# Wooden ride-on for toddlers

**Who and why**
- Children of 1 to 3 years, at home on hard floors and a dry terrace.
- They sit astride it and push with their feet. Parents want a toy that is steady, quiet and light enough to carry upstairs.

**Fit and size**
- Seat 200 to 260 mm above the floor; a handhold 100 to 150 mm above the seat.
- At most 600 mm long, 400 mm wide and 3 kg.
- Ships in our standard carton, 460 x 360 x 100 mm inside. An adult finishes it with hand tools.

**Use**
- Rolls over 10 mm door sills and leaves no marks.
- The child can point it another way without help.

**Strength and safety**
- Carries 50 kg on the seat, up to 50 mm off centre. Nothing may bend for good at half as much again.
- The handhold takes 200 N forward, backward or down, also from one hand.
- Whatever stops the child sliding off the back takes 200 N rearward.
- Wheel trim and handhold ends stay on under a 90 N pull.
- With a 25 kg child, weight centred 150 mm above the seat, it does not tip over on a 10 degree slope facing any way, however far forward or back the child sits.
- EN 71 applies. Moving gaps that fingers can reach are under 5 mm or at least 12 mm. A ball or knob that came loose must not pass a 44.5 mm ring.

**Business**
- 30,000 a year, at a middle price; cost matters, but not ahead of safety.
- The maker is a wooden-toy workshop. It has no press for bending wood, and will pay only for simple moulds that open in two halves.

## Design

## Staying upright without tripping the feet

The slope test sets the wheel positions. With the seat at 228 mm, a child's weight sits 378 mm above the floor.

A single front wheel leaves the feet most room. With the child right forward on the seat, though, the tipping line passes only 48 mm from the weight, and 48/378 is 7 degrees. That fails. Four wheels on one wide track are steady, but put the front pair where the feet reach forward.

I choose four wheels with a 291 mm rear track, a 147 mm front track and a 372 mm wheelbase. Sideways, the worst place is the seat's nose: 97/378, or 14 degrees. Rearward, even with the weight straight above the backrest's face, 76/378 gives 11 degrees.

A steered front would add a bearing and moving gaps near the feet. I keep the wheels fixed in line. A seated child's weight falls about 125 mm ahead of the rear axle, so the front carries only 125/372, a third of it. The child skids or lifts the front round.

## One board between the legs

A flat plank under the seat would need brackets down to the axles and a separate upright for the handle. One board on edge does all of it and stays narrow between the knees.

Cut from solid wood, an arch with a neck would have short grain in its legs or its neck. Bending one from veneers needs a press, which the workshop lacks. I use 30 mm plywood, routed from both faces and painted. Under the seat the arch is 54 mm deep at its thinnest. At the front seat screw the bending is 165 N x 212 mm; on 23 mm of wood beside the hole and 56 mm of depth, that is 3 MPa.

The seat is 15 mm plywood, 143 mm wide at the hips and 60 mm at the nose, so the thighs can swing. A rider 50 mm off centre levers it over the frame's edge: 490 x 37/13, shared by two screws, is about 700 N each. Flat heads 17 mm across spread that to 3.6 MPa.

Threads in the edge of plywood would part the plies, so the screws run into steel barrel nuts lying across the board.

## A handle that comes off for the carton

A post tenoned into the frame's edge would be slim: a 20 mm tenon leaves 5 mm of plywood each side. It would also make the toy too bulky to pack.

Instead the frame grows a neck, and a beech post bolts against its rear edge. Two 12 mm dowels place the post. A wide-headed bolt comes from the front, 37 mm below the bar, into a threaded insert; a second comes from behind into a barrel nut. A 200 N pull back pivots on the post's foot and loads the front bolt with up to 200 x 127/90, about 280 N.

The bar is an 18 mm beech dowel, 126 mm above the seat, glued through the post and locked by a screw. It leaves about 79 mm of grip each side. With 200 N at a ball, the bending at the post is 200 x 100 mm, or 35 MPa; beech breaks near 100. The 45 mm balls blunt the ends and, as drawn, are too large for the 44.5 mm ring.

The backrest is 18 mm plywood, leaning back 10 degrees, held from under the seat by two M4 screws and two glued dowels.

## Wheels that spare the floor and the weight

Solid beech wheels of this size would weigh 0.42 kg each, 1.7 kg of the 3 allowed, and would clatter. At 120,000 wheels a year, moulds pay. Each wheel is a polypropylene hub with an EVA foam tyre moulded round it.

At 148 mm across, a wheel needs 0.58 of its load as push to climb a 10 mm sill; a 100 mm wheel needs 0.75.

The hub has a 3 mm web at its inner face and six deep ribs as spokes. A domed cover hides the axle screw. It snaps under six fingers with square catches, which a pull cannot cam open. Openings through web and dome let the mould form these catches without slides.

## Axles the buyer can push through

The wheels turn on fixed 12 mm rods, so each side rolls at its own speed. With the rider off centre, a rear wheel can carry 163 + 84 = 247 N, 131 mm outside the frame. That bends the rod to 190 MPa, or 285 at half as much again. Soft mild steel yields at 235, so the rods are drawn C45, good for about 500. A 10 mm rod would sag twice as much.

Turned beech spacers set the tracks. The 40 mm one is used four times, with a 72 mm one added on each side at the rear. The rod is 1.25 mm longer than the stack on each side, so its end screws tighten on the steel and never clamp a hub. Finishes take about 0.25 mm of that.

## Bought parts and order of assembly

Screws, barrel nuts, inserts, dowels and washers are standard. All the M6 screws take a 4 mm key and carry a locking patch.

The workshop moulds tyres on hubs, glues up post, bar and balls, and joins backrest to seat. The buyer fits the frame's barrel nuts, bolts on handle and seat, and pushes the axles through. Spacers, washers and wheels follow. Each axle's two screws are tightened against each other, and the covers snap on last.

## Check against the brief

- **Seat and handhold height:** met, 228 mm and 126 mm above it.
- **Size:** met, 520 mm long and 336 mm over the hub covers with the wheels at the end of their play.
- **Mass:** estimated at 2.67 kg; to be weighed.
- **Carton:** each piece and group fits. The frame is the largest, about 410 x 300 x 30 mm; the handle is the thickest, 69 mm. Packing them all together is to be tried. Two 4 mm keys and a screwdriver finish the toy.
- **50 kg, and half as much again:** to be tested. The axle passes by the sum above. Seat and frame pass too: at half as much again, off centre, the seat bends over the frame's edge to 7 MPa on 100 mm of its length, and the rear leg sideways to 9 MPa at the axle hole; birch plywood breaks above 30. The hub is the weak link: with the rider in the middle and the wheel skidding, I estimate that ribs of 2.3 mm would fold at about 1.6 times the rated load. With the rider off centre, one rear wheel carries half as much again, and in a skid with the load itself raised by half the ribs must hold 1.5 x 247/163, or 2.3 times the rated load. So they are 3 mm thick at the foot. Resistance to folding grows with at least the square of the thickness, which gives 1.6 x (3/2.3)², or 2.7 times. This costs about 5 g a wheel and some moulding time.
- **200 N on the handhold:** to be tested. One hand 80 mm from the middle twists the post with 16 Nm. Shared by two bolts over 13 mm, that is 615 N each; with about 125 N from the pull itself, a 10.5 mm button head on the rear bolt would press with 14 MPa. A pull on a ball would make it 22 MPa, where beech may dent if the dowels help little. A button head would keep the recess facing the child at 11 mm, but a dent would let the handle work loose in a child's hands. So the rear bolt has the front one's 17 mm head: 1170 N on 193 mm² is 6 MPa, at the price of an 18 mm recess.
- **200 N on the backrest:** to be tested. The dowels alone would carry it with about 1 MPa in the backrest's glue and 1.5 MPa in the seat's, where they sit less deep.
- **90 N pulls:** to be tested. The ball's glue sees under 0.2 MPa, the cover's catches about 3 MPa.
- **Slope:** met by calculation, 11 degrees at worst; tyre squash is to be tested.
- **Moving gaps:** met. Hub to spacer is at most 3.5 mm at nominal sizes, even if the rod slides in the frame, and 1 + 2 x 1.75 = 4.5 mm with the loosest stacks, under the 5 allowed; front tyre to frame at least 40 mm.
- **Ball and ring:** not shown. The ball is only 0.5 mm over as drawn, and beech that loses 5% moisture in a heated room takes nearly 0.5 mm off a 45 mm ball even radially. It must be drawn larger, by what drying and turning take, and turning must hold the size.
- **Sills, marks, noise and turning:** to be tested with children. The rear pair needs about 50 N of push at a sill under a 12 kg child.
- **EN 71 as a whole, with the finishes and the run into a step:** to be tested.
- **Price:** not costed.

Other weak spots stay open. Long strides can touch the rear tyres, with 224 mm of floor between front and rear wheels; if children trip on them, wheelbase or rear track must change. Loose stacks let end play range from 0.25 to 1.75 mm if every tolerance falls one way. Running hard into a tall step may yield the front hubs locally: that load must be worked out before release, and rim and ribs thickened to hold it. Beside the snap fingers the hub's mould closes steel on steel at only 1 degree, which costs upkeep; the workshop has yet to be asked whether it will pay for that.

design.py (build123d, millimetres) builds the pieces and their assembly, and ends with product, the parts list, where each made piece names the folder of its shop programs. Its other words: bodies: what moves as one, the first standing still; joins: how the copies of a body hold; joints: a tree, each at 0 in the pose drawn; rolls: how it runs on the floor; order: each copy with the way it comes from, and how far; show: about six seconds of the product at work; along: threaded on before the wire is fixed; seat: steadied by a rider; carries: the load of its use; yearly: how many are made in a year; spec: the ratings, loads, sizes and flows of such a product.

FILE: design.py
"""Wooden four-wheel toddler ride-on with a rigid frame. It runs toward +y; the rear axle lies over the origin."""
from math import atan2, cos, degrees, radians, sin, sqrt, tan

from build123d import *


# Wheels: z is the axle, outward, from the middle of the tyre
WHEEL_R, TYRE_W, TREAD_W, TYRE_CROWN, TYRE_EDGE = 74, 35, 33.5, 2.5, 3
SEAM_W, SEAM_H = 0.8, 0.2
RIM_R, HUB_W = 60, 34
WALL, WEB, ROOT_R, LAND = 2.5, 3, 0.6, 0.6
DRAFT, FINE_DRAFT, SHUT_OFF = 1, 0.6, 3
KEY_W, KEY_H = 3, 3  # rib round the rim that keys the tyre
BOSS_D, BOSS_L, HUB_BORE = 17.5, 28, 12.25
RIBS, RIB_T, RIB_LOW = 6, 3, 10  # the ribs are the spokes that carry the rim
WINDOW_R, WINDOW_W = 18.5, 10
FINGER_R, FINGER_W, FINGER_T, CATCH_Z, BARB_H = 15.5, 7.3, 2.5, 6, 4.5
SKIRT_R, SKIRT_T, SKIRT_END, SNAP_PLAY = 17, 1.5, 3, 0.2
CATCH, CATCH_W, SLOT_R, SLOT_W = 1.2, 7, 15, 8  # square catches in the skirt, each under a slot in the dome
PRY_W, PRY_DEPTH = 6, 2  # notch for a screwdriver in the cover's edge
COVER_TOP = 21.5
COVER_R, COVER_T, COVER_SEAT, COVER_LAND = 57, 2, 13, 3
HUB_FACE = -HUB_W / 2

# Axles
WHEELBASE = 372
SPACER_D, LONG_SPACER, SHORT_SPACER, SPACER_EDGE = 39, 72, 40, 1.5
AXLE_D, AXLE_CHAMFER, AXLE_HOLE, SPACER_BORE = 12, 0.5, 12.05, 12.5  # a push fit in the frame
END_PLAY = 1.25  # of each wheel; paint and varnish take 0.25 of it
TAP_DEPTH, TAP_DRILL, TAP_DRILL_DEPTH = 17, 5, 21

# Frame
FRAME_T, FRAME_END_R, FRAME_EDGE = 30, 19, 2
TAIL_SLOPE, NOSE_R, ARCH_RISE = 78, 1000, 85
CROWN_Y, CROWN_BLEND = 60, 50
LEDGE_R, LEDGE_GAP = 7, 0.5  # under the post's foot, which the dowels place
NECK_TOP, NECK_DEPTH, NECK_R, NECK_TIP_R = 13, 50, 15, 4
NUT_SETBACK, BOLT_HOLE_DEPTH = 25, 40

# Seat and backrest
SEAT_TOP, SEAT_W, SEAT_T, SEAT_EDGE = 228, 143, 15, 3
SEAT_Y, SEAT_L = 35, 205
SEAT_HIP, SEAT_WAIST, SEAT_NOSE_W = 90, 150, 60
SEAT_RADII = (32, 70, 70, 26)  # rear corner, hip, waist, nose
SEAT_SCREWS_Y, SEAT_SCREW_SINK = (95, 160), 2.5  # behind and ahead of the rider's weight
BACK_W, BACK_H, BACK_LEAN, BACK_EDGE = 118, 46.5, 10, 1.5
BACK_NUTS_X, BACK_NUT_H = (-25.5, 25.5), 23
BACK_Y, BACK_T, BACK_HOLE_DEPTH, BACK_SCREW_SINK = 67, 18, 33, 1
BACK_DOWELS_X, BACK_DOWEL_HOLE = (-40, 40), 22

# Handle: places on the post are measured from the bar
BAR_Z, BAR_D, BALL_D, BALL_X = 354, 18, 45, 135.5
BAR_Y, BAR_L, BAR_PILOT, BALL_BORE, BALL_BORE_PAST = 290, 280, 3, 16, 7
TENON_CHAMFER, GROOVE_W, GROOVE_DEPTH, GROOVE_PITCH, GROOVES = 1.5, 2, 0.5, 8, 3  # the bar's ends
POST_TOP, POST_TOP_W, POST_END_R, POST_EDGE, RAKE = 19, 77, 8, 3, 12
POST_FOOT, POST_FOOT_W, POST_T = 135, 27, 30
POST_BOLT, COUNTERBORE_DEPTH = 71, 5
NECK_BOLT = 37  # from the front through the neck; it takes the pull on the bar
POST_BORE, POST_DOWELS, POST_DOWEL_HOLE = 18.2, (91, 114), 20

# Standard parts
M4, M4_CLEAR, M4_HEAD, M4_KEY = 4, 4.5, 9, 2.5  # ISO 273 hole, ISO 10642 head
M6, M6_CLEAR, M6_KEY = 6, 6.6, 4  # ISO 273 hole
FLAT_HEAD_D, FLAT_HEAD_H, FLAT_HEAD_SEAT = 17, 2, 18  # furniture connector bolt
INSERT_D, INSERT_L, INSERT_LEAD, INSERT_DRIVE = 12, 20, 3.5, 4  # M6 screw-in insert
INSERT_PILOT, INSERT_HOLE = 9.5, 22  # its hole in hardwood
BACK_DOWEL_D, BACK_DOWEL_L, POST_DOWEL_D, POST_DOWEL_L = 8, 35, 12, 50
FLUTES_PER_MM, FLUTE_R = 2, 0.4  # flutes for each mm of a dowel's diameter
GLUE_PLAY, GLUE_ROOM = 0.1, 1  # round a dowel or tenon, and past a dowel's end
BUTTON_D, BUTTON_H, WOOD_SCREW_D = 10.5, 3.3, 4.5  # ISO 7380 M6 head; countersunk wood screw
POST_BOLT_L, NECK_BOLT_L, AXLE_SCREW_L, SEAT_SCREW_L, BACK_SCREW_L, WOOD_SCREW_L = 60, 70, 16, 50, 45, 25
BACK_NUT_D, NUT_PLAY, NUT_SLOT = 8, 0.2, 1.5
FRAME_NUT_D, FRAME_NUT_L, BACK_NUT_L = 10, 20, 10
WASHER_D, WASHER_HOLE, WASHER_T = 18, 6.4, 1.6  # ISO 7093 M6
SHIM_D, SHIM_T = 18, 1  # DIN 988
M6_NUT_HOLE, M4_NUT_HOLE = 7, 5  # bolt holes that lead to nuts in the wood
SCREW_SINK, DRILL_POINT = 0.3, 118

# Worked out
CROWN = SEAT_TOP - SEAT_T - WHEEL_R
REAR_STACK = FRAME_T / 2 + LONG_SPACER + SHORT_SPACER
FRONT_STACK = FRAME_T / 2 + SHORT_SPACER
WHEEL_ROOM = SHIM_T + BOSS_L + END_PLAY
REAR_AXLE_L, FRONT_AXLE_L = 2 * (REAR_STACK + WHEEL_ROOM), 2 * (FRONT_STACK + WHEEL_ROOM)
FRAME_NUT_DEPTH, BACK_NUT_DEPTH = (FRAME_T + FRAME_NUT_L) / 2, (BACK_T + BACK_NUT_L) / 2
BACK_R = (BACK_W**2 / 4 + BACK_H**2) / (2 * BACK_H)
BALL_MOUTH = sqrt(BALL_D**2 - BAR_D**2) / 2
TENON_D, TENON_L = BALL_BORE - GLUE_PLAY, BAR_L / 2 - BALL_X + BALL_MOUTH
NECK_DOWEL_HOLE = POST_DOWEL_L - POST_DOWEL_HOLE + 2 * GLUE_ROOM
BAR_PILOT_DEPTH = WOOD_SCREW_L + SCREW_SINK + 0.5
UP, DOWN = (Align.CENTER, Align.CENTER, Align.MIN), (Align.CENTER, Align.CENTER, Align.MAX)


def lean(height, angle=DRAFT):
    return height * tan(radians(angle))


def by_post(below, ahead):
    """A point of the frame's outline, so far below the bar and ahead of the post's front face."""
    return Vector(BAR_Y, BAR_Z - WHEEL_R) + Vector(POST_T / 2 + ahead, -below).rotate(Axis.Z, RAKE)


def under_back(x):
    """The mouth under the seat of a hole that leads up into the backrest; z points out of it."""
    return Location((x, BACK_Y - SEAT_Y + lean(SEAT_T, BACK_LEAN), 0), (180 + BACK_LEAN, 0, 0))


INTO_NECK = Vector(1, 0).rotate(Axis.Z, RAKE)
# The frame's holes that lead to barrel nuts: the mouth in its edge, and the way in
FRAME_BOLTS = [*[(Vector(y, CROWN), Vector(0, -1)) for y in SEAT_SCREWS_Y], (by_post(POST_BOLT, 0), INTO_NECK)]
FRAME_NUTS = [mouth + way * NUT_SETBACK for mouth, way in FRAME_BOLTS]
BACK_SCREWS, BACK_DOWELS = [under_back(x) for x in BACK_NUTS_X], [under_back(x) for x in BACK_DOWELS_X]


def drilled(d, depth):
    """What a twist drill takes out below z = 0."""
    with BuildPart() as hole:
        with BuildSketch(Plane.XZ):
            Polygon((0, 0), (0, -depth - lean(d / 2, 90 - DRILL_POINT / 2)), (d / 2, -depth), (d / 2, 0), align=None)
        revolve(axis=Axis.Z)
    return hole.part


def frame_outline():
    """x forward and y up from the rear axle."""
    reach = ARCH_RISE + FRAME_END_R
    foot = degrees(atan2(((WHEELBASE / 2) ** 2 - reach**2) / (2 * reach), WHEELBASE / 2))
    ledge, tip, brow = by_post(POST_FOOT + LEDGE_GAP, 0), by_post(NECK_TOP, 0), by_post(NECK_TOP, NECK_DEPTH)
    crown, ramp = Vector(CROWN_Y, CROWN), Vector(ledge.X - (ledge.Y - CROWN) / tan(radians(RAKE)), CROWN)
    chin = brow + Vector(1, -1 / tan(radians(RAKE))) * (WHEELBASE + FRAME_END_R - brow.X)
    with BuildSketch() as side:
        with BuildLine():
            tail = CenterArc((0, 0), FRAME_END_R, 90 + TAIL_SLOPE, 270 - TAIL_SLOPE - foot)
            nose = CenterArc((WHEELBASE, 0), FRAME_END_R, 180 + foot, 180 - foot)
            ThreePointArc(tail @ 1, (WHEELBASE / 2, ARCH_RISE), nose @ 0)
            TangentArc(tail @ 0, crown, tangent=-(tail % 0))
            Polyline(crown, ramp, ledge, tip, brow, chin, nose @ 1)
        make_face()
        for corner, r in ((crown, CROWN_BLEND), (ramp, CROWN_BLEND), (ledge, LEDGE_R), (tip, NECK_TIP_R), (brow, NECK_R), (chin, NOSE_R)):
            fillet(side.vertices().sort_by_distance(corner)[0], r)
    return side.sketch


def make_frame():
    with BuildPart() as frame:
        extrude(frame_outline(), amount=FRAME_T / 2, both=True)
        fillet(frame.edges().filter_by(Plane.XY), FRAME_EDGE)
        with Locations((0, 0), (WHEELBASE, 0)):
            Hole(AXLE_HOLE / 2)
        with Locations(Plane.XY.offset(FRAME_T / 2)), Locations(*FRAME_NUTS):
            Hole((FRAME_NUT_D + NUT_PLAY) / 2, FRAME_NUT_DEPTH)
        with Locations(*[Plane(mouth, z_dir=-way) for mouth, way in FRAME_BOLTS]):
            add(drilled(M6_NUT_HOLE, BOLT_HOLE_DEPTH), mode=Mode.SUBTRACT)
        with Locations(*[Plane(by_post(below, 0), z_dir=-INTO_NECK) for below in POST_DOWELS]):
            add(drilled(POST_DOWEL_D + GLUE_PLAY, NECK_DOWEL_HOLE), mode=Mode.SUBTRACT)
        with Locations(Plane(by_post(NECK_BOLT, 0), z_dir=-INTO_NECK)):
            Hole(M6_NUT_HOLE / 2)
    return frame.part


def seat_outline():
    """From the middle of the rear edge, on the underside."""
    half = [(SEAT_W / 2, 0), (SEAT_W / 2, SEAT_HIP), (SEAT_NOSE_W / 2, SEAT_WAIST), (SEAT_NOSE_W / 2, SEAT_L)]
    with BuildSketch() as saddle:
        Polygon(*half, *[(-x, y) for x, y in reversed(half)], align=None)
        for (x, y), r in zip(half, SEAT_RADII):
            fillet([saddle.vertices().sort_by_distance((side * x, y, 0))[0] for side in (-1, 1)], r)
    return saddle.sketch


def make_seat():
    with BuildPart() as seat:
        extrude(seat_outline(), amount=SEAT_T)
        fillet(seat.edges().filter_by(Plane.XY), SEAT_EDGE)
        with Locations(*[(0, y - SEAT_Y, SEAT_T) for y in SEAT_SCREWS_Y]):
            CounterBoreHole(M6_CLEAR / 2, FLAT_HEAD_SEAT / 2, SEAT_SCREW_SINK)
        with Locations(*BACK_DOWELS):
            Hole((BACK_DOWEL_D + GLUE_PLAY) / 2)
        with Locations(*BACK_SCREWS), Locations((0, 0, BACK_SCREW_SINK)):
            CounterSinkHole(M4_CLEAR / 2, M4_HEAD / 2 + 2 * BACK_SCREW_SINK, counter_sink_angle=90)
    return seat.part


def make_backrest():
    """y up from the middle of its bevelled base, z to the rear."""
    with BuildPart() as back:
        with Locations((0, BACK_H - BACK_R)):
            Cylinder(BACK_R, BACK_T, rotation=(0, 0, -90))
        fillet(back.edges().filter_by(GeomType.CIRCLE), BACK_EDGE)
        split(bisect_by=Plane.XY.rotated((-90 - BACK_LEAN, 0, 0)))
        with Locations(*[(x, BACK_NUT_H, BACK_T / 2) for x in BACK_NUTS_X]):
            Hole((BACK_NUT_D + NUT_PLAY) / 2, BACK_NUT_DEPTH)
        with Locations(*[Plane.XZ.shift_origin((x, 0, 0)).offset(1) for x in BACK_NUTS_X]):
            add(drilled(M4_NUT_HOLE, BACK_HOLE_DEPTH + 1), mode=Mode.SUBTRACT)
        with Locations(*[Plane.XZ.shift_origin((x, 0, 0)).offset(1) for x in BACK_DOWELS_X]):
            add(drilled(BACK_DOWEL_D + GLUE_PLAY, BACK_DOWEL_HOLE + 1), mode=Mode.SUBTRACT)
    return back.part


def post_outline():
    with BuildSketch() as outline:
        Polygon((-POST_FOOT_W / 2, -POST_FOOT), (POST_FOOT_W / 2, -POST_FOOT), (POST_TOP_W / 2, POST_TOP), (-POST_TOP_W / 2, POST_TOP), align=None)
        fillet(outline.vertices(), POST_EDGE + 0.5)
    return outline.sketch


def make_post():
    """y up from the bar, z to the rear."""
    with BuildPart() as post:
        extrude(post_outline(), amount=POST_T / 2, both=True)
        fillet(post.edges().filter_by(Plane.XY), POST_EDGE)
        with BuildSketch(Plane.YZ), Locations(((POST_TOP - POST_FOOT) / 2, 0)):
            RectangleRounded(POST_TOP + POST_FOOT, POST_T, POST_END_R)
        extrude(amount=POST_TOP_W, both=True, mode=Mode.INTERSECT)
        with Locations(Plane.YZ):
            Hole(POST_BORE / 2)
        with Locations((0, -POST_BOLT, POST_T / 2)):
            CounterBoreHole(M6_CLEAR / 2, FLAT_HEAD_SEAT / 2, COUNTERBORE_DEPTH)
        with Locations((0, -NECK_BOLT, -POST_T / 2)):
            Hole(INSERT_PILOT / 2, INSERT_HOLE)
        with Locations(*[(0, -below, -POST_T / 2) for below in POST_DOWELS]):
            Hole((POST_DOWEL_D + GLUE_PLAY) / 2, POST_DOWEL_HOLE)
        with Locations((0, 0, POST_T / 2)):
            CounterSinkHole(WOOD_SCREW_D / 2, WOOD_SCREW_D + SCREW_SINK, POST_T / 2, counter_sink_angle=90)
            add(drilled(BAR_PILOT, BAR_PILOT_DEPTH), mode=Mode.SUBTRACT)
    return post.part


def make_handlebar():
    with BuildPart() as bar:
        with BuildSketch():
            shoulder, end, tenon = BAR_L / 2 - TENON_L, BAR_L / 2, TENON_D / 2
            Polygon((0, 0), (end, 0), (end, tenon - TENON_CHAMFER), (end - TENON_CHAMFER, tenon), (shoulder, tenon), (shoulder, BAR_D / 2), (0, BAR_D / 2), align=None)
            with Locations(*[(shoulder + k * GROOVE_PITCH, tenon) for k in range(GROOVES)]):  # glue grooves
                Rectangle(GROOVE_W, 2 * GROOVE_DEPTH, align=(Align.MIN, Align.CENTER), mode=Mode.SUBTRACT)
            mirror(about=Plane.YZ)
        revolve(axis=Axis.X)
        Hole(BAR_PILOT / 2)
    return bar.part


def make_ball():
    """The bore opens toward +z."""
    with BuildPart() as ball:
        Sphere(BALL_D / 2)
        split(bisect_by=Plane.XY.offset(BALL_MOUTH), keep=Keep.BOTTOM)
        with Locations((0, 0, BALL_MOUTH)):
            Hole(BALL_BORE / 2, BALL_MOUTH + BALL_BORE_PAST)
    return ball.part


def spacer(length):
    with BuildPart() as roll:
        Cylinder(SPACER_D / 2, length, align=UP)
        fillet(roll.edges().filter_by(GeomType.CIRCLE), SPACER_EDGE)
        Hole(SPACER_BORE / 2)
    return roll.part


def make_long_spacer():
    return spacer(LONG_SPACER)


def make_short_spacer():
    return spacer(SHORT_SPACER)


def axle(length):
    with BuildPart() as rod:
        Cylinder(AXLE_D / 2, length)
        chamfer(rod.edges().filter_by(GeomType.CIRCLE), AXLE_CHAMFER)
        with Locations(Pos(0, 0, length / 2), Location((0, 0, -length / 2), (180, 0, 0))):  # M6 in each end
            Hole(M6 / 2, TAP_DEPTH)
            add(drilled(TAP_DRILL, TAP_DRILL_DEPTH), mode=Mode.SUBTRACT)
    return rod.part


def make_rear_axle():
    return axle(REAR_AXLE_L)


def make_front_axle():
    return axle(FRONT_AXLE_L)


def rim_profile():
    """The face that hub and tyre share, from the inner side to the outer."""
    half = [(RIM_R - lean(HUB_W / 2), HUB_W / 2), (RIM_R, KEY_W / 2), (RIM_R + KEY_H, KEY_W / 2 - lean(KEY_H, SHUT_OFF))]
    return [(r, -z) for r, z in half] + half[::-1]


def blade(profile, width, draft, curved=True, at=HUB_FACE):
    """A blade of that (r, z) profile on +x, straight or curved round the axle, so wide at z = at and thinning upward."""
    foot, top = (width / 2 - lean(z - at, draft) for z in (HUB_FACE, COVER_TOP))
    with BuildPart() as piece:
        with BuildSketch(Plane.XZ):
            Polygon(*profile, align=None)
        if curved:
            revolve(axis=Axis.Z)
        else:
            extrude(amount=width, both=True)
        with BuildSketch(Plane.YZ):
            Polygon((-foot, HUB_FACE), (foot, HUB_FACE), (top, COVER_TOP), (-top, COVER_TOP), align=None)
        extrude(amount=RIM_R, mode=Mode.INTERSECT)
    return piece.part


def hub_window():
    """The room under one barb, open to the hub's inner face."""
    high = CATCH_Z - HUB_FACE
    profile = [(FINGER_R - lean(high), HUB_FACE), (WINDOW_R, HUB_FACE), (WINDOW_R - lean(high, SHUT_OFF), CATCH_Z), (FINGER_R, CATCH_Z)]
    return blade(profile, WINDOW_W, SHUT_OFF)


def make_hub():
    floor, boss_end, tip = HUB_FACE + WEB, HUB_FACE + BOSS_L, CATCH_Z + BARB_H
    inside, boss, barb, back = RIM_R - WALL, BOSS_D / 2, SKIRT_R - SNAP_PLAY, FINGER_R - FINGER_T
    finger = [(back - 2 * lean(tip - floor), floor - 1), (barb, floor - 1), (barb, CATCH_Z + LAND), (FINGER_R - LAND, tip), (back, tip)]
    rib = [(boss - 1, floor - 1), (inside + 1, floor - 1), (inside + 1, COVER_SEAT), (COVER_R - 2 * COVER_LAND, COVER_SEAT),
           (WINDOW_R + WALL, RIB_LOW), (boss - 1, RIB_LOW)]
    with BuildPart() as hub:
        with BuildSketch(Plane.XZ):
            Polygon((HUB_BORE / 2, HUB_FACE), *rim_profile(), (inside, -HUB_FACE), (inside - lean(HUB_W - WEB), floor),
                    (boss + lean(BOSS_L - WEB, FINE_DRAFT), floor), (boss, boss_end), (HUB_BORE / 2, boss_end), align=None)
        revolve(axis=Axis.Z)
        with PolarLocations(0, RIBS, 180 / RIBS):
            add(blade(rib, RIB_T, FINE_DRAFT, curved=False))
        with PolarLocations(0, RIBS):  # snap fingers for the cover
            add(blade(finger, FINGER_W, SHUT_OFF))
        roots = [e for e in hub.edges() if abs(min((e @ 0).Z, (e @ 1).Z) - floor) < 0.1]  # on the web, or rising from it
        fillet(roots, ROOT_R)
        with PolarLocations(0, RIBS):  # a window under each finger's barb
            add(hub_window(), mode=Mode.SUBTRACT)
    return hub.part


def make_tyre():
    shoulder, lip = WHEEL_R - TYRE_CROWN, RIM_R + 1
    with BuildPart() as tyre:
        with BuildSketch(Plane.XZ) as section:
            with BuildLine():
                Polyline((shoulder, -TREAD_W / 2), (lip, -TYRE_W / 2), *rim_profile(), (lip, TYRE_W / 2), (shoulder, TREAD_W / 2))
                ThreePointArc((shoulder, TREAD_W / 2), (WHEEL_R - SEAM_H, 0), (shoulder, -TREAD_W / 2))
            make_face()
            fillet(section.vertices().group_by(Axis.X)[-1], TYRE_EDGE)
            Polygon((WHEEL_R - 2 * SEAM_H, -SEAM_W), (WHEEL_R, 0), (WHEEL_R - 2 * SEAM_H, SEAM_W), align=None)  # mould seam
        revolve(axis=Axis.Z)
    return tyre.part


def cover_slot():
    """The room over one catch, open through the dome. A screwdriver pushed down it frees the hub's finger."""
    high = COVER_TOP - CATCH_Z
    profile = [(SLOT_R, CATCH_Z), (SKIRT_R, CATCH_Z), (SKIRT_R + lean(high), COVER_TOP), (SLOT_R - lean(high, SHUT_OFF), COVER_TOP)]
    return blade(profile, SLOT_W, -SHUT_OFF, at=CATCH_Z)


def cover_shell():
    edge = COVER_SEAT + COVER_T
    rise = COVER_TOP - edge
    dome = (COVER_R**2 + rise**2) / (2 * rise)
    under, outside = COVER_TOP - COVER_T, SKIRT_R + SKIRT_T
    taper = lean(under - SKIRT_END, FINE_DRAFT)
    catch = [(SKIRT_R - CATCH, CATCH_Z), (SKIRT_R - CATCH, CATCH_Z - LAND), (SKIRT_R + SNAP_PLAY, SKIRT_END), (SKIRT_R + SNAP_PLAY, CATCH_Z)]
    notch = [(SLOT_R, 0), (outside + 1, 0), (outside + 1, RIB_LOW + LAND), (SLOT_R, RIB_LOW + LAND)]
    with BuildPart() as cover:
        with BuildSketch(Plane.XZ):
            with BuildLine():
                top = RadiusArc((0, COVER_TOP), (COVER_R, edge), dome)
                inner = CenterArc((0, COVER_TOP - dome), dome - COVER_T, 90, -degrees((COVER_R - COVER_LAND - COVER_T) / dome))
                Polyline(top @ 1, (COVER_R, COVER_SEAT), (COVER_R - COVER_LAND, COVER_SEAT), inner @ 1)
                Line(top @ 0, inner @ 0)
            make_face()
            Polygon((SKIRT_R, SKIRT_END), (outside, SKIRT_END), (outside + taper, under), (SKIRT_R - taper, under), align=None)  # skirt
        revolve(axis=Axis.Z)
        with PolarLocations(0, RIBS):
            add(blade(catch, CATCH_W, -SHUT_OFF, at=CATCH_Z))
        with PolarLocations(0, RIBS, 180 / RIBS):  # notches over the hub's ribs line the catches up and stop it turning
            add(blade(notch, RIB_T, DRAFT, curved=False, at=RIB_LOW), mode=Mode.SUBTRACT)
        with Locations((-COVER_R, 0, COVER_SEAT)):
            Box(2 * PRY_DEPTH, PRY_W, 4 * COVER_T, mode=Mode.SUBTRACT)
    return cover.part


def make_hub_cover():
    with BuildPart() as cover:
        add(cover_shell())
        with PolarLocations(0, RIBS):
            add(cover_slot(), mode=Mode.SUBTRACT)
    return cover.part

def button_screw(length):
    with BuildPart() as screw:
        with BuildSketch(Plane.XZ):
            with BuildLine():
                edge = Polyline((M6_KEY * 0.6, BUTTON_H), (0, BUTTON_H), (0, -length), (M6 / 2, -length), (M6 / 2, 0), (BUTTON_D / 2, 0), (BUTTON_D / 2, 0.5))
                RadiusArc(edge @ 0, edge @ 1, M6)
            make_face()
        revolve(axis=Axis.Z)
        with BuildSketch(Plane.XY.offset(BUTTON_H)):
            RegularPolygon(M6_KEY / 2, 6, major_radius=False)
        extrude(amount=-M6_KEY / 2, mode=Mode.SUBTRACT)
    return screw.part


def make_post_bolt():
    return connector_bolt(POST_BOLT_L)


def make_axle_screw():
    return button_screw(AXLE_SCREW_L)


def connector_bolt(length):
    with BuildPart() as bolt:
        Cylinder(FLAT_HEAD_D / 2, FLAT_HEAD_H, align=UP)
        fillet(bolt.edges().sort_by(Axis.Z)[-1], FLAT_HEAD_H / 2)
        Cylinder(M6 / 2, length, align=DOWN)
        with BuildSketch(Plane.XY.offset(FLAT_HEAD_H)):
            RegularPolygon(M6_KEY / 2, 6, major_radius=False)
        extrude(amount=-M6_KEY / 2, mode=Mode.SUBTRACT)
    return bolt.part


def make_neck_bolt():
    return connector_bolt(NECK_BOLT_L)


def make_seat_screw():
    return connector_bolt(SEAT_SCREW_L)


def make_backrest_screw():
    with BuildPart() as screw:
        Cylinder(M4 / 2, BACK_SCREW_L, align=DOWN)
        Cone(M4 / 2, M4_HEAD / 2, (M4_HEAD - M4) / 2, align=DOWN)
        with BuildSketch():
            RegularPolygon(M4_KEY / 2, 6, major_radius=False)
        extrude(amount=-M4_KEY / 2, mode=Mode.SUBTRACT)
    return screw.part


def make_bar_screw():
    d, length = WOOD_SCREW_D, WOOD_SCREW_L
    with BuildPart() as screw:
        with BuildSketch(Plane.XZ):
            Polygon((0, 0), (0, -length), (d / 2, 1.2 * d - length), (d / 2, -d / 2), (d, 0), align=None)
        revolve(axis=Axis.Z)
        with PolarLocations(0, 2, 45, 180):  # cross recess
            Box(d, 1, d, mode=Mode.SUBTRACT)
    return screw.part


def barrel_nut(thread, d, length):
    """From its slotted end; slot and thread run along x."""
    with BuildPart() as nut:
        Cylinder(d / 2, length, align=DOWN)
        chamfer(nut.edges().filter_by(GeomType.CIRCLE), 0.5)
        with Locations((0, 0, -length / 2)):
            Cylinder(thread / 2, 2 * d, rotation=(0, 90, 0), mode=Mode.SUBTRACT)
        Box(2 * d, NUT_SLOT, 2 * NUT_SLOT, mode=Mode.SUBTRACT)
    return nut.part


def make_frame_barrel_nut():
    return barrel_nut(M6, FRAME_NUT_D, FRAME_NUT_L)


def make_backrest_barrel_nut():
    return barrel_nut(M4, BACK_NUT_D, BACK_NUT_L)


def make_post_insert():
    with BuildPart() as insert:
        Cylinder(INSERT_D / 2, INSERT_L, align=DOWN)
        Hole(M6 / 2)
        with BuildSketch():
            RegularPolygon(M6 / 2 + 0.1, 6, major_radius=False)
        extrude(amount=-INSERT_DRIVE, mode=Mode.SUBTRACT)
    return insert.part


def dowel(d, length):
    with BuildPart() as pin:
        Cylinder(d / 2, length)
        chamfer(pin.edges().filter_by(GeomType.CIRCLE), d / 8)
        with PolarLocations(d / 2, FLUTES_PER_MM * d, 180 / (FLUTES_PER_MM * d)):
            Cylinder(FLUTE_R, length, mode=Mode.SUBTRACT)
    return pin.part


def make_backrest_dowel():
    return dowel(BACK_DOWEL_D, BACK_DOWEL_L)


def make_post_dowel():
    return dowel(POST_DOWEL_D, POST_DOWEL_L)


def ring(outer, hole, thickness):
    with BuildPart() as washer:
        Cylinder(outer / 2, thickness, align=UP)
        Hole(hole / 2)
    return washer.part


def make_thrust_washer():
    return ring(SHIM_D, AXLE_D, SHIM_T)


def make_wide_washer():
    return ring(WASHER_D, WASHER_HOLE, WASHER_T)


def on_axle(y, side, x):
    """A place on the axle at y, x from the middle, with z pointing outward."""
    return Location((side * x, y, WHEEL_R), (0, side * 90, 0))


FRAME_AT = Pos(0, 0, WHEEL_R) * Plane.YZ.location
SEAT_AT = Pos(0, SEAT_Y, SEAT_TOP - SEAT_T)
BACK_AT = Location((0, BACK_Y, SEAT_TOP), (90 + BACK_LEAN, 0, 0))
POST_AT = Location((0, BAR_Y, BAR_Z), (90 + RAKE, 0, 0))
INSERT_AT = POST_AT * Location((0, -NECK_BOLT, -POST_T / 2), (180, 0, 0))  # on the post's front face, z forward
CORNERS = {"rear left": (0, -1, REAR_STACK), "rear right": (0, 1, REAR_STACK),
           "front left": (WHEELBASE, -1, FRONT_STACK), "front right": (WHEELBASE, 1, FRONT_STACK)}
STACK_ENDS = [on_axle(*corner) for corner in CORNERS.values()]
WHEELS = [end * Pos(0, 0, SHIM_T + END_PLAY / 2 - HUB_FACE) for end in STACK_ENDS]

if __name__ == "__main__":
    ball, long_spacer, short_spacer = make_ball(), make_long_spacer(), make_short_spacer()
    hub, tyre, cover = make_hub(), make_tyre(), make_hub_cover()
    shim, washer, axle_screw = make_thrust_washer(), make_wide_washer(), make_axle_screw()
    frame_nut, back_nut = make_frame_barrel_nut(), make_backrest_barrel_nut()
    seat_screw, back_screw = make_seat_screw(), make_backrest_screw()
    back_dowel, post_dowel = make_backrest_dowel(), make_post_dowel()
    assembly = Compound(children=[
        FRAME_AT * make_frame(),  # Frame-1
        *[FRAME_AT * Plane(at, way, (0, 0, 1)).offset(FRAME_NUT_L / 2).location * frame_nut for at, (_, way) in zip(FRAME_NUTS, FRAME_BOLTS)],  # Frame barrel nut
        SEAT_AT * make_seat(),  # Seat-1
        *[Pos(0, y, SEAT_TOP - SEAT_SCREW_SINK) * seat_screw for y in SEAT_SCREWS_Y],  # Seat screw
        BACK_AT * make_backrest(),  # Backrest-1
        *[BACK_AT * Location((x, BACK_NUT_H, BACK_NUT_L / 2), (0, 0, 90)) * back_nut for x in BACK_NUTS_X],  # Backrest barrel nut
        *[SEAT_AT * mouth * Pos(0, 0, -BACK_SCREW_SINK) * back_screw for mouth in BACK_SCREWS],  # Backrest screw
        *[SEAT_AT * mouth * Pos(0, 0, -GLUE_ROOM - BACK_DOWEL_L / 2) * back_dowel for mouth in BACK_DOWELS],  # Backrest dowel
        POST_AT * make_post(),  # Post-1
        INSERT_AT * Pos(0, 0, -SCREW_SINK) * make_post_insert(),  # Post insert-1
        *[POST_AT * Pos(0, -below, POST_DOWEL_HOLE - GLUE_ROOM - (POST_T + POST_DOWEL_L) / 2) * post_dowel for below in POST_DOWELS],  # Post dowel
        INSERT_AT * Pos(0, 0, NECK_DEPTH) * make_neck_bolt(),  # Neck bolt-1
        POST_AT * Pos(0, -POST_BOLT, POST_T / 2 - COUNTERBORE_DEPTH) * make_post_bolt(),  # Post bolt-1
        POST_AT * make_handlebar(),  # Handlebar-1
        POST_AT * Pos(0, 0, POST_T / 2 - SCREW_SINK) * make_bar_screw(),  # Bar screw-1
        *[POST_AT * Location((side * BALL_X, 0, 0), (0, -side * 90, 0)) * ball for side in (-1, 1)],  # Ball
        on_axle(0, 1, 0) * make_rear_axle(),  # Rear axle-1
        on_axle(WHEELBASE, 1, 0) * make_front_axle(),  # Front axle-1
        *[on_axle(0, side, FRAME_T / 2) * long_spacer for side in (-1, 1)],  # Long spacer
        *[end * Pos(0, 0, -SHORT_SPACER) * short_spacer for end in STACK_ENDS],  # Short spacer
        *[end * shim for end in STACK_ENDS],  # Thrust washer
        *[place * hub for place in WHEELS],  # Hub
        *[place * tyre for place in WHEELS],  # Tyre
        *[place * cover for place in WHEELS],  # Hub cover
        *[end * Pos(0, 0, WHEEL_ROOM) * washer for end in STACK_ENDS],  # Wide washer
        *[end * Pos(0, 0, WHEEL_ROOM + WASHER_T) * axle_screw for end in STACK_ENDS],  # Axle screw
    ])


def put(name, numbers, way, travel):
    return {"put": [f"{name}-{n}" for n in numbers], "from": list(way), "travel": travel}


def barrel_nut_entry(thread, pitch, d, length, finish, grams):
    return {"bought": f"cross dowel barrel nut M{thread}, {d} x {length}, slotted, steel", "material": "mild steel S235", "finish": finish, "grams": grams,
            "threads": [{"male": False, "d": thread, "pitch": pitch, "from": [-d / 2, 0, -length / 2], "to": [d / 2, 0, -length / 2]}]}


def connector_bolt_entry(length, grams):
    return {"bought": f"furniture connector bolt M6 x {length}, head {FLAT_HEAD_D}, 4 mm hex socket, zinc steel, {PATCH}", "material": "zinc steel", "finish": "zinc steel",
            "grams": grams, "threads": [{"male": True, "d": M6, "pitch": 1, "from": [0, 0, -length], "to": [0, 0, 0]}]}


def dowel_entry(d, length, grams):
    return {"bought": f"wood dowel {d} x {length}, beech, fluted", "material": "beech", "finish": "beech", "grams": grams}


def wheel_steps(n, side):
    out = (side, 0, 0)
    return [put("Short spacer", [n], out, 90), put("Thrust washer", [n], out, 50),
            {"group": f"wheel {n}", "steps": [{"put": [f"Hub-{n}"]}, {"put": [f"Tyre-{n}"], "in_place": "poured"}]},  # injected round the hub in a mould
            {"put": [f"@wheel {n}"], "from": out, "travel": 60},
            put("Wide washer", [n], out, 30), put("Axle screw", [n], out, 40)]


LEFT, RIGHT, ABOVE = (-1, 0, 0), (1, 0, 0), (0, 0, 1)
BEHIND_POST, BEFORE_POST = [(0, way * cos(radians(RAKE)), way * sin(radians(RAKE))) for way in (-1, 1)]
BEHIND_BACK = (0, -cos(radians(BACK_LEAN)), -sin(radians(BACK_LEAN)))
BELOW_BACK = (0, sin(radians(BACK_LEAN)), -cos(radians(BACK_LEAN)))
PATCH = "with DIN 267-28 locking patch"

product = {
    "name": "Wooden four-wheel toddler ride-on",
    "yearly": 30000,
    "pieces": {
        "Frame": {"folder": "frame", "material": "plywood", "finish": "#b9c81c paint"},
        "Seat": {"folder": "seat", "material": "plywood", "finish": "plywood"},
        "Backrest": {"folder": "backrest", "material": "plywood", "finish": "#3a7d2f paint"},
        "Post": {"folder": "post", "material": "beech", "finish": "beech"},
        "Handlebar": {"folder": "handlebar", "material": "beech", "finish": "beech"},
        "Ball": {"folder": "ball", "material": "beech", "finish": "#3a8526 paint"},
        "Long spacer": {"folder": "long_spacer", "material": "beech", "finish": "beech"},
        "Short spacer": {"folder": "short_spacer", "material": "beech", "finish": "#1a5f2c paint"},
        "Rear axle": {"folder": "rear_axle", "material": "steel C45", "finish": "zinc steel"},
        "Front axle": {"folder": "front_axle", "material": "steel C45", "finish": "zinc steel"},
        "Hub": {"folder": "hub", "material": "PP", "finish": "#b9c81c plastic"},
        "Hub cover": {"folder": "hub_cover", "material": "PP", "finish": "#b9c81c plastic"},
        "Tyre": {"folder": "tyre", "material": "foam", "finish": "#78b562 plastic"},  # EVA foam
        "Frame barrel nut": barrel_nut_entry(M6, 1, FRAME_NUT_D, FRAME_NUT_L, "zinc steel", 10.5),
        "Backrest barrel nut": barrel_nut_entry(M4, 0.7, BACK_NUT_D, BACK_NUT_L, "brass", 3.3),
        "Seat screw": connector_bolt_entry(SEAT_SCREW_L, 12),
        "Neck bolt": connector_bolt_entry(NECK_BOLT_L, 15.5),
        "Backrest screw": {"bought": f"ISO10642 M4x{BACK_SCREW_L} {PATCH}", "finish": "zinc steel"},
        "Backrest dowel": dowel_entry(BACK_DOWEL_D, BACK_DOWEL_L, 1.2),
        "Post dowel": dowel_entry(POST_DOWEL_D, POST_DOWEL_L, 3.8),
        "Post insert": {"bought": f"screw-in insert nut for wood, type E, M6 x {INSERT_L}, hexagon drive", "material": "zinc alloy", "finish": "zinc", "grams": 2.8,
                        "threads": [{"male": False, "d": M6, "pitch": 1, "from": [0, 0, -INSERT_L], "to": [0, 0, -INSERT_DRIVE]},
                                    {"male": True, "d": INSERT_D, "pitch": -INSERT_LEAD, "from": [0, 0, 0], "to": [0, 0, -INSERT_L]}]},
        "Post bolt": connector_bolt_entry(POST_BOLT_L, 13.8),
        "Bar screw": {"bought": f"WOOD {WOOD_SCREW_D}x{WOOD_SCREW_L}", "finish": "steel"},
        "Axle screw": {"bought": f"ISO7380 M6x{AXLE_SCREW_L} {PATCH}", "finish": "zinc steel"},
        "Wide washer": {"bought": "large or penny washer ISO7093 M6, 18 x 1.6, zinc steel", "material": "mild steel", "finish": "zinc steel", "grams": 2.8},
        "Thrust washer": {"bought": "stainless shim ring 12 x 18 x 1, A2, DIN 988", "material": "stainless steel 304", "finish": "stainless steel", "grams": 1.1},
    },
    # Spacers and thrust washers are captive but free to turn on the axles; they count as part of the frame
    "bodies": {"frame": ["Frame-1"], **{name: [f"Hub-{n}", f"Tyre-{n}", f"Hub cover-{n}"] for n, name in enumerate(CORNERS, 1)}},
    "joins": [*[[piece, "Handlebar-1", "glue"] for piece in ("Post-1", "Ball-1", "Ball-2")],
              *[[f"Backrest dowel-{n}", piece, "glue"] for n in (1, 2) for piece in ("Seat-1", "Backrest-1")],
              *[[f"Post dowel-{n}", "Post-1", "glue"] for n in (1, 2)],  # dry in the neck, so that the toy packs flat
              *[[f"Tyre-{n}", f"Hub-{n}", "overmould"] for n in (1, 2, 3, 4)],
              *[[f"Hub cover-{n}", f"Hub-{n}", "snap"] for n in (1, 2, 3, 4)]],
    "joints": [{"name": f"{name} wheel", "type": "hinge", "on": "frame", "moves": name, "at": list(place.position), "axis": RIGHT}
               for name, place in zip(CORNERS, WHEELS)],
    "rolls": {"along": [0, 1, 0], "wheels": [[f"{name} wheel", f"Tyre-{n}"] for n, name in enumerate(CORNERS, 1)]},
    "order": [
        {"put": ["Frame-1"]},
        put("Frame barrel nut", [1, 2, 3], RIGHT, 40),
        {"group": "handle", "steps": [{"put": ["Post-1"]}, put("Post insert", [1], BEFORE_POST, 30), put("Post dowel", [1, 2], BEFORE_POST, 30),
                                      put("Handlebar", [1], RIGHT, 200), put("Bar screw", [1], BEHIND_POST, 40),
                                      put("Ball", [1], LEFT, 40), put("Ball", [2], RIGHT, 40)]},
        {"put": ["@handle"], "path": [list(Vector(BEHIND_POST) * NECK_DOWEL_HOLE), [0, -40, 150]]},
        put("Neck bolt", [1], BEFORE_POST, 80), put("Post bolt", [1], BEHIND_POST, 70),
        {"group": "saddle", "steps": [{"put": ["Backrest-1"]}, put("Backrest barrel nut", [1, 2], BEHIND_BACK, 25),
                                      put("Seat", [1], (0, 0, -1), 30), put("Backrest screw", [1, 2], BELOW_BACK, 55),
                                      put("Backrest dowel", [1, 2], BELOW_BACK, 45)]},
        {"put": ["@saddle"], "from": ABOVE, "travel": 60},
        put("Seat screw", [1, 2], ABOVE, 60),
        put("Rear axle", [1], RIGHT, 200), put("Front axle", [1], RIGHT, 120),
        put("Long spacer", [1], LEFT, 160), put("Long spacer", [2], RIGHT, 160),
        *[step for n, (_, side, _) in enumerate(CORNERS.values(), 1) for step in wheel_steps(n, side)],
        put("Hub cover", [1, 3], LEFT, 40), put("Hub cover", [2, 4], RIGHT, 40),  # last: an axle's two screws are tightened against each other
    ],
    "show": [{"move": {"roll": 480}, "seconds": 3}, {"move": {"roll": 0}, "seconds": 3}],
    "seat": "Seat-1",
    "carries": [{"on": ["Seat-1"], "newtons": 490}],
    "spec": {"size": [326, 520, 383], "grams": 2670,
             "loads": [{"on": "Handlebar-1", "newtons": 200, "way": way} for way in ([0, 1, 0], [0, -1, 0], [0, 0, -1])]
             + [{"on": "Ball-2", "newtons": 90, "way": RIGHT}, {"on": "Hub cover-2", "newtons": 90, "way": RIGHT},
                {"on": "Handlebar-1", "newtons": 200, "way": [0, -1, 0], "at": [80, BAR_Y, BAR_Z]},  # one hand
                {"on": "Backrest-1", "newtons": 200, "way": [0, -1, 0]},
                {"on": "Seat-1", "newtons": 490, "way": [0, 0, -1], "at": [50, SEAT_Y + SEAT_HIP, SEAT_TOP]}]},  # the rider off centre
}
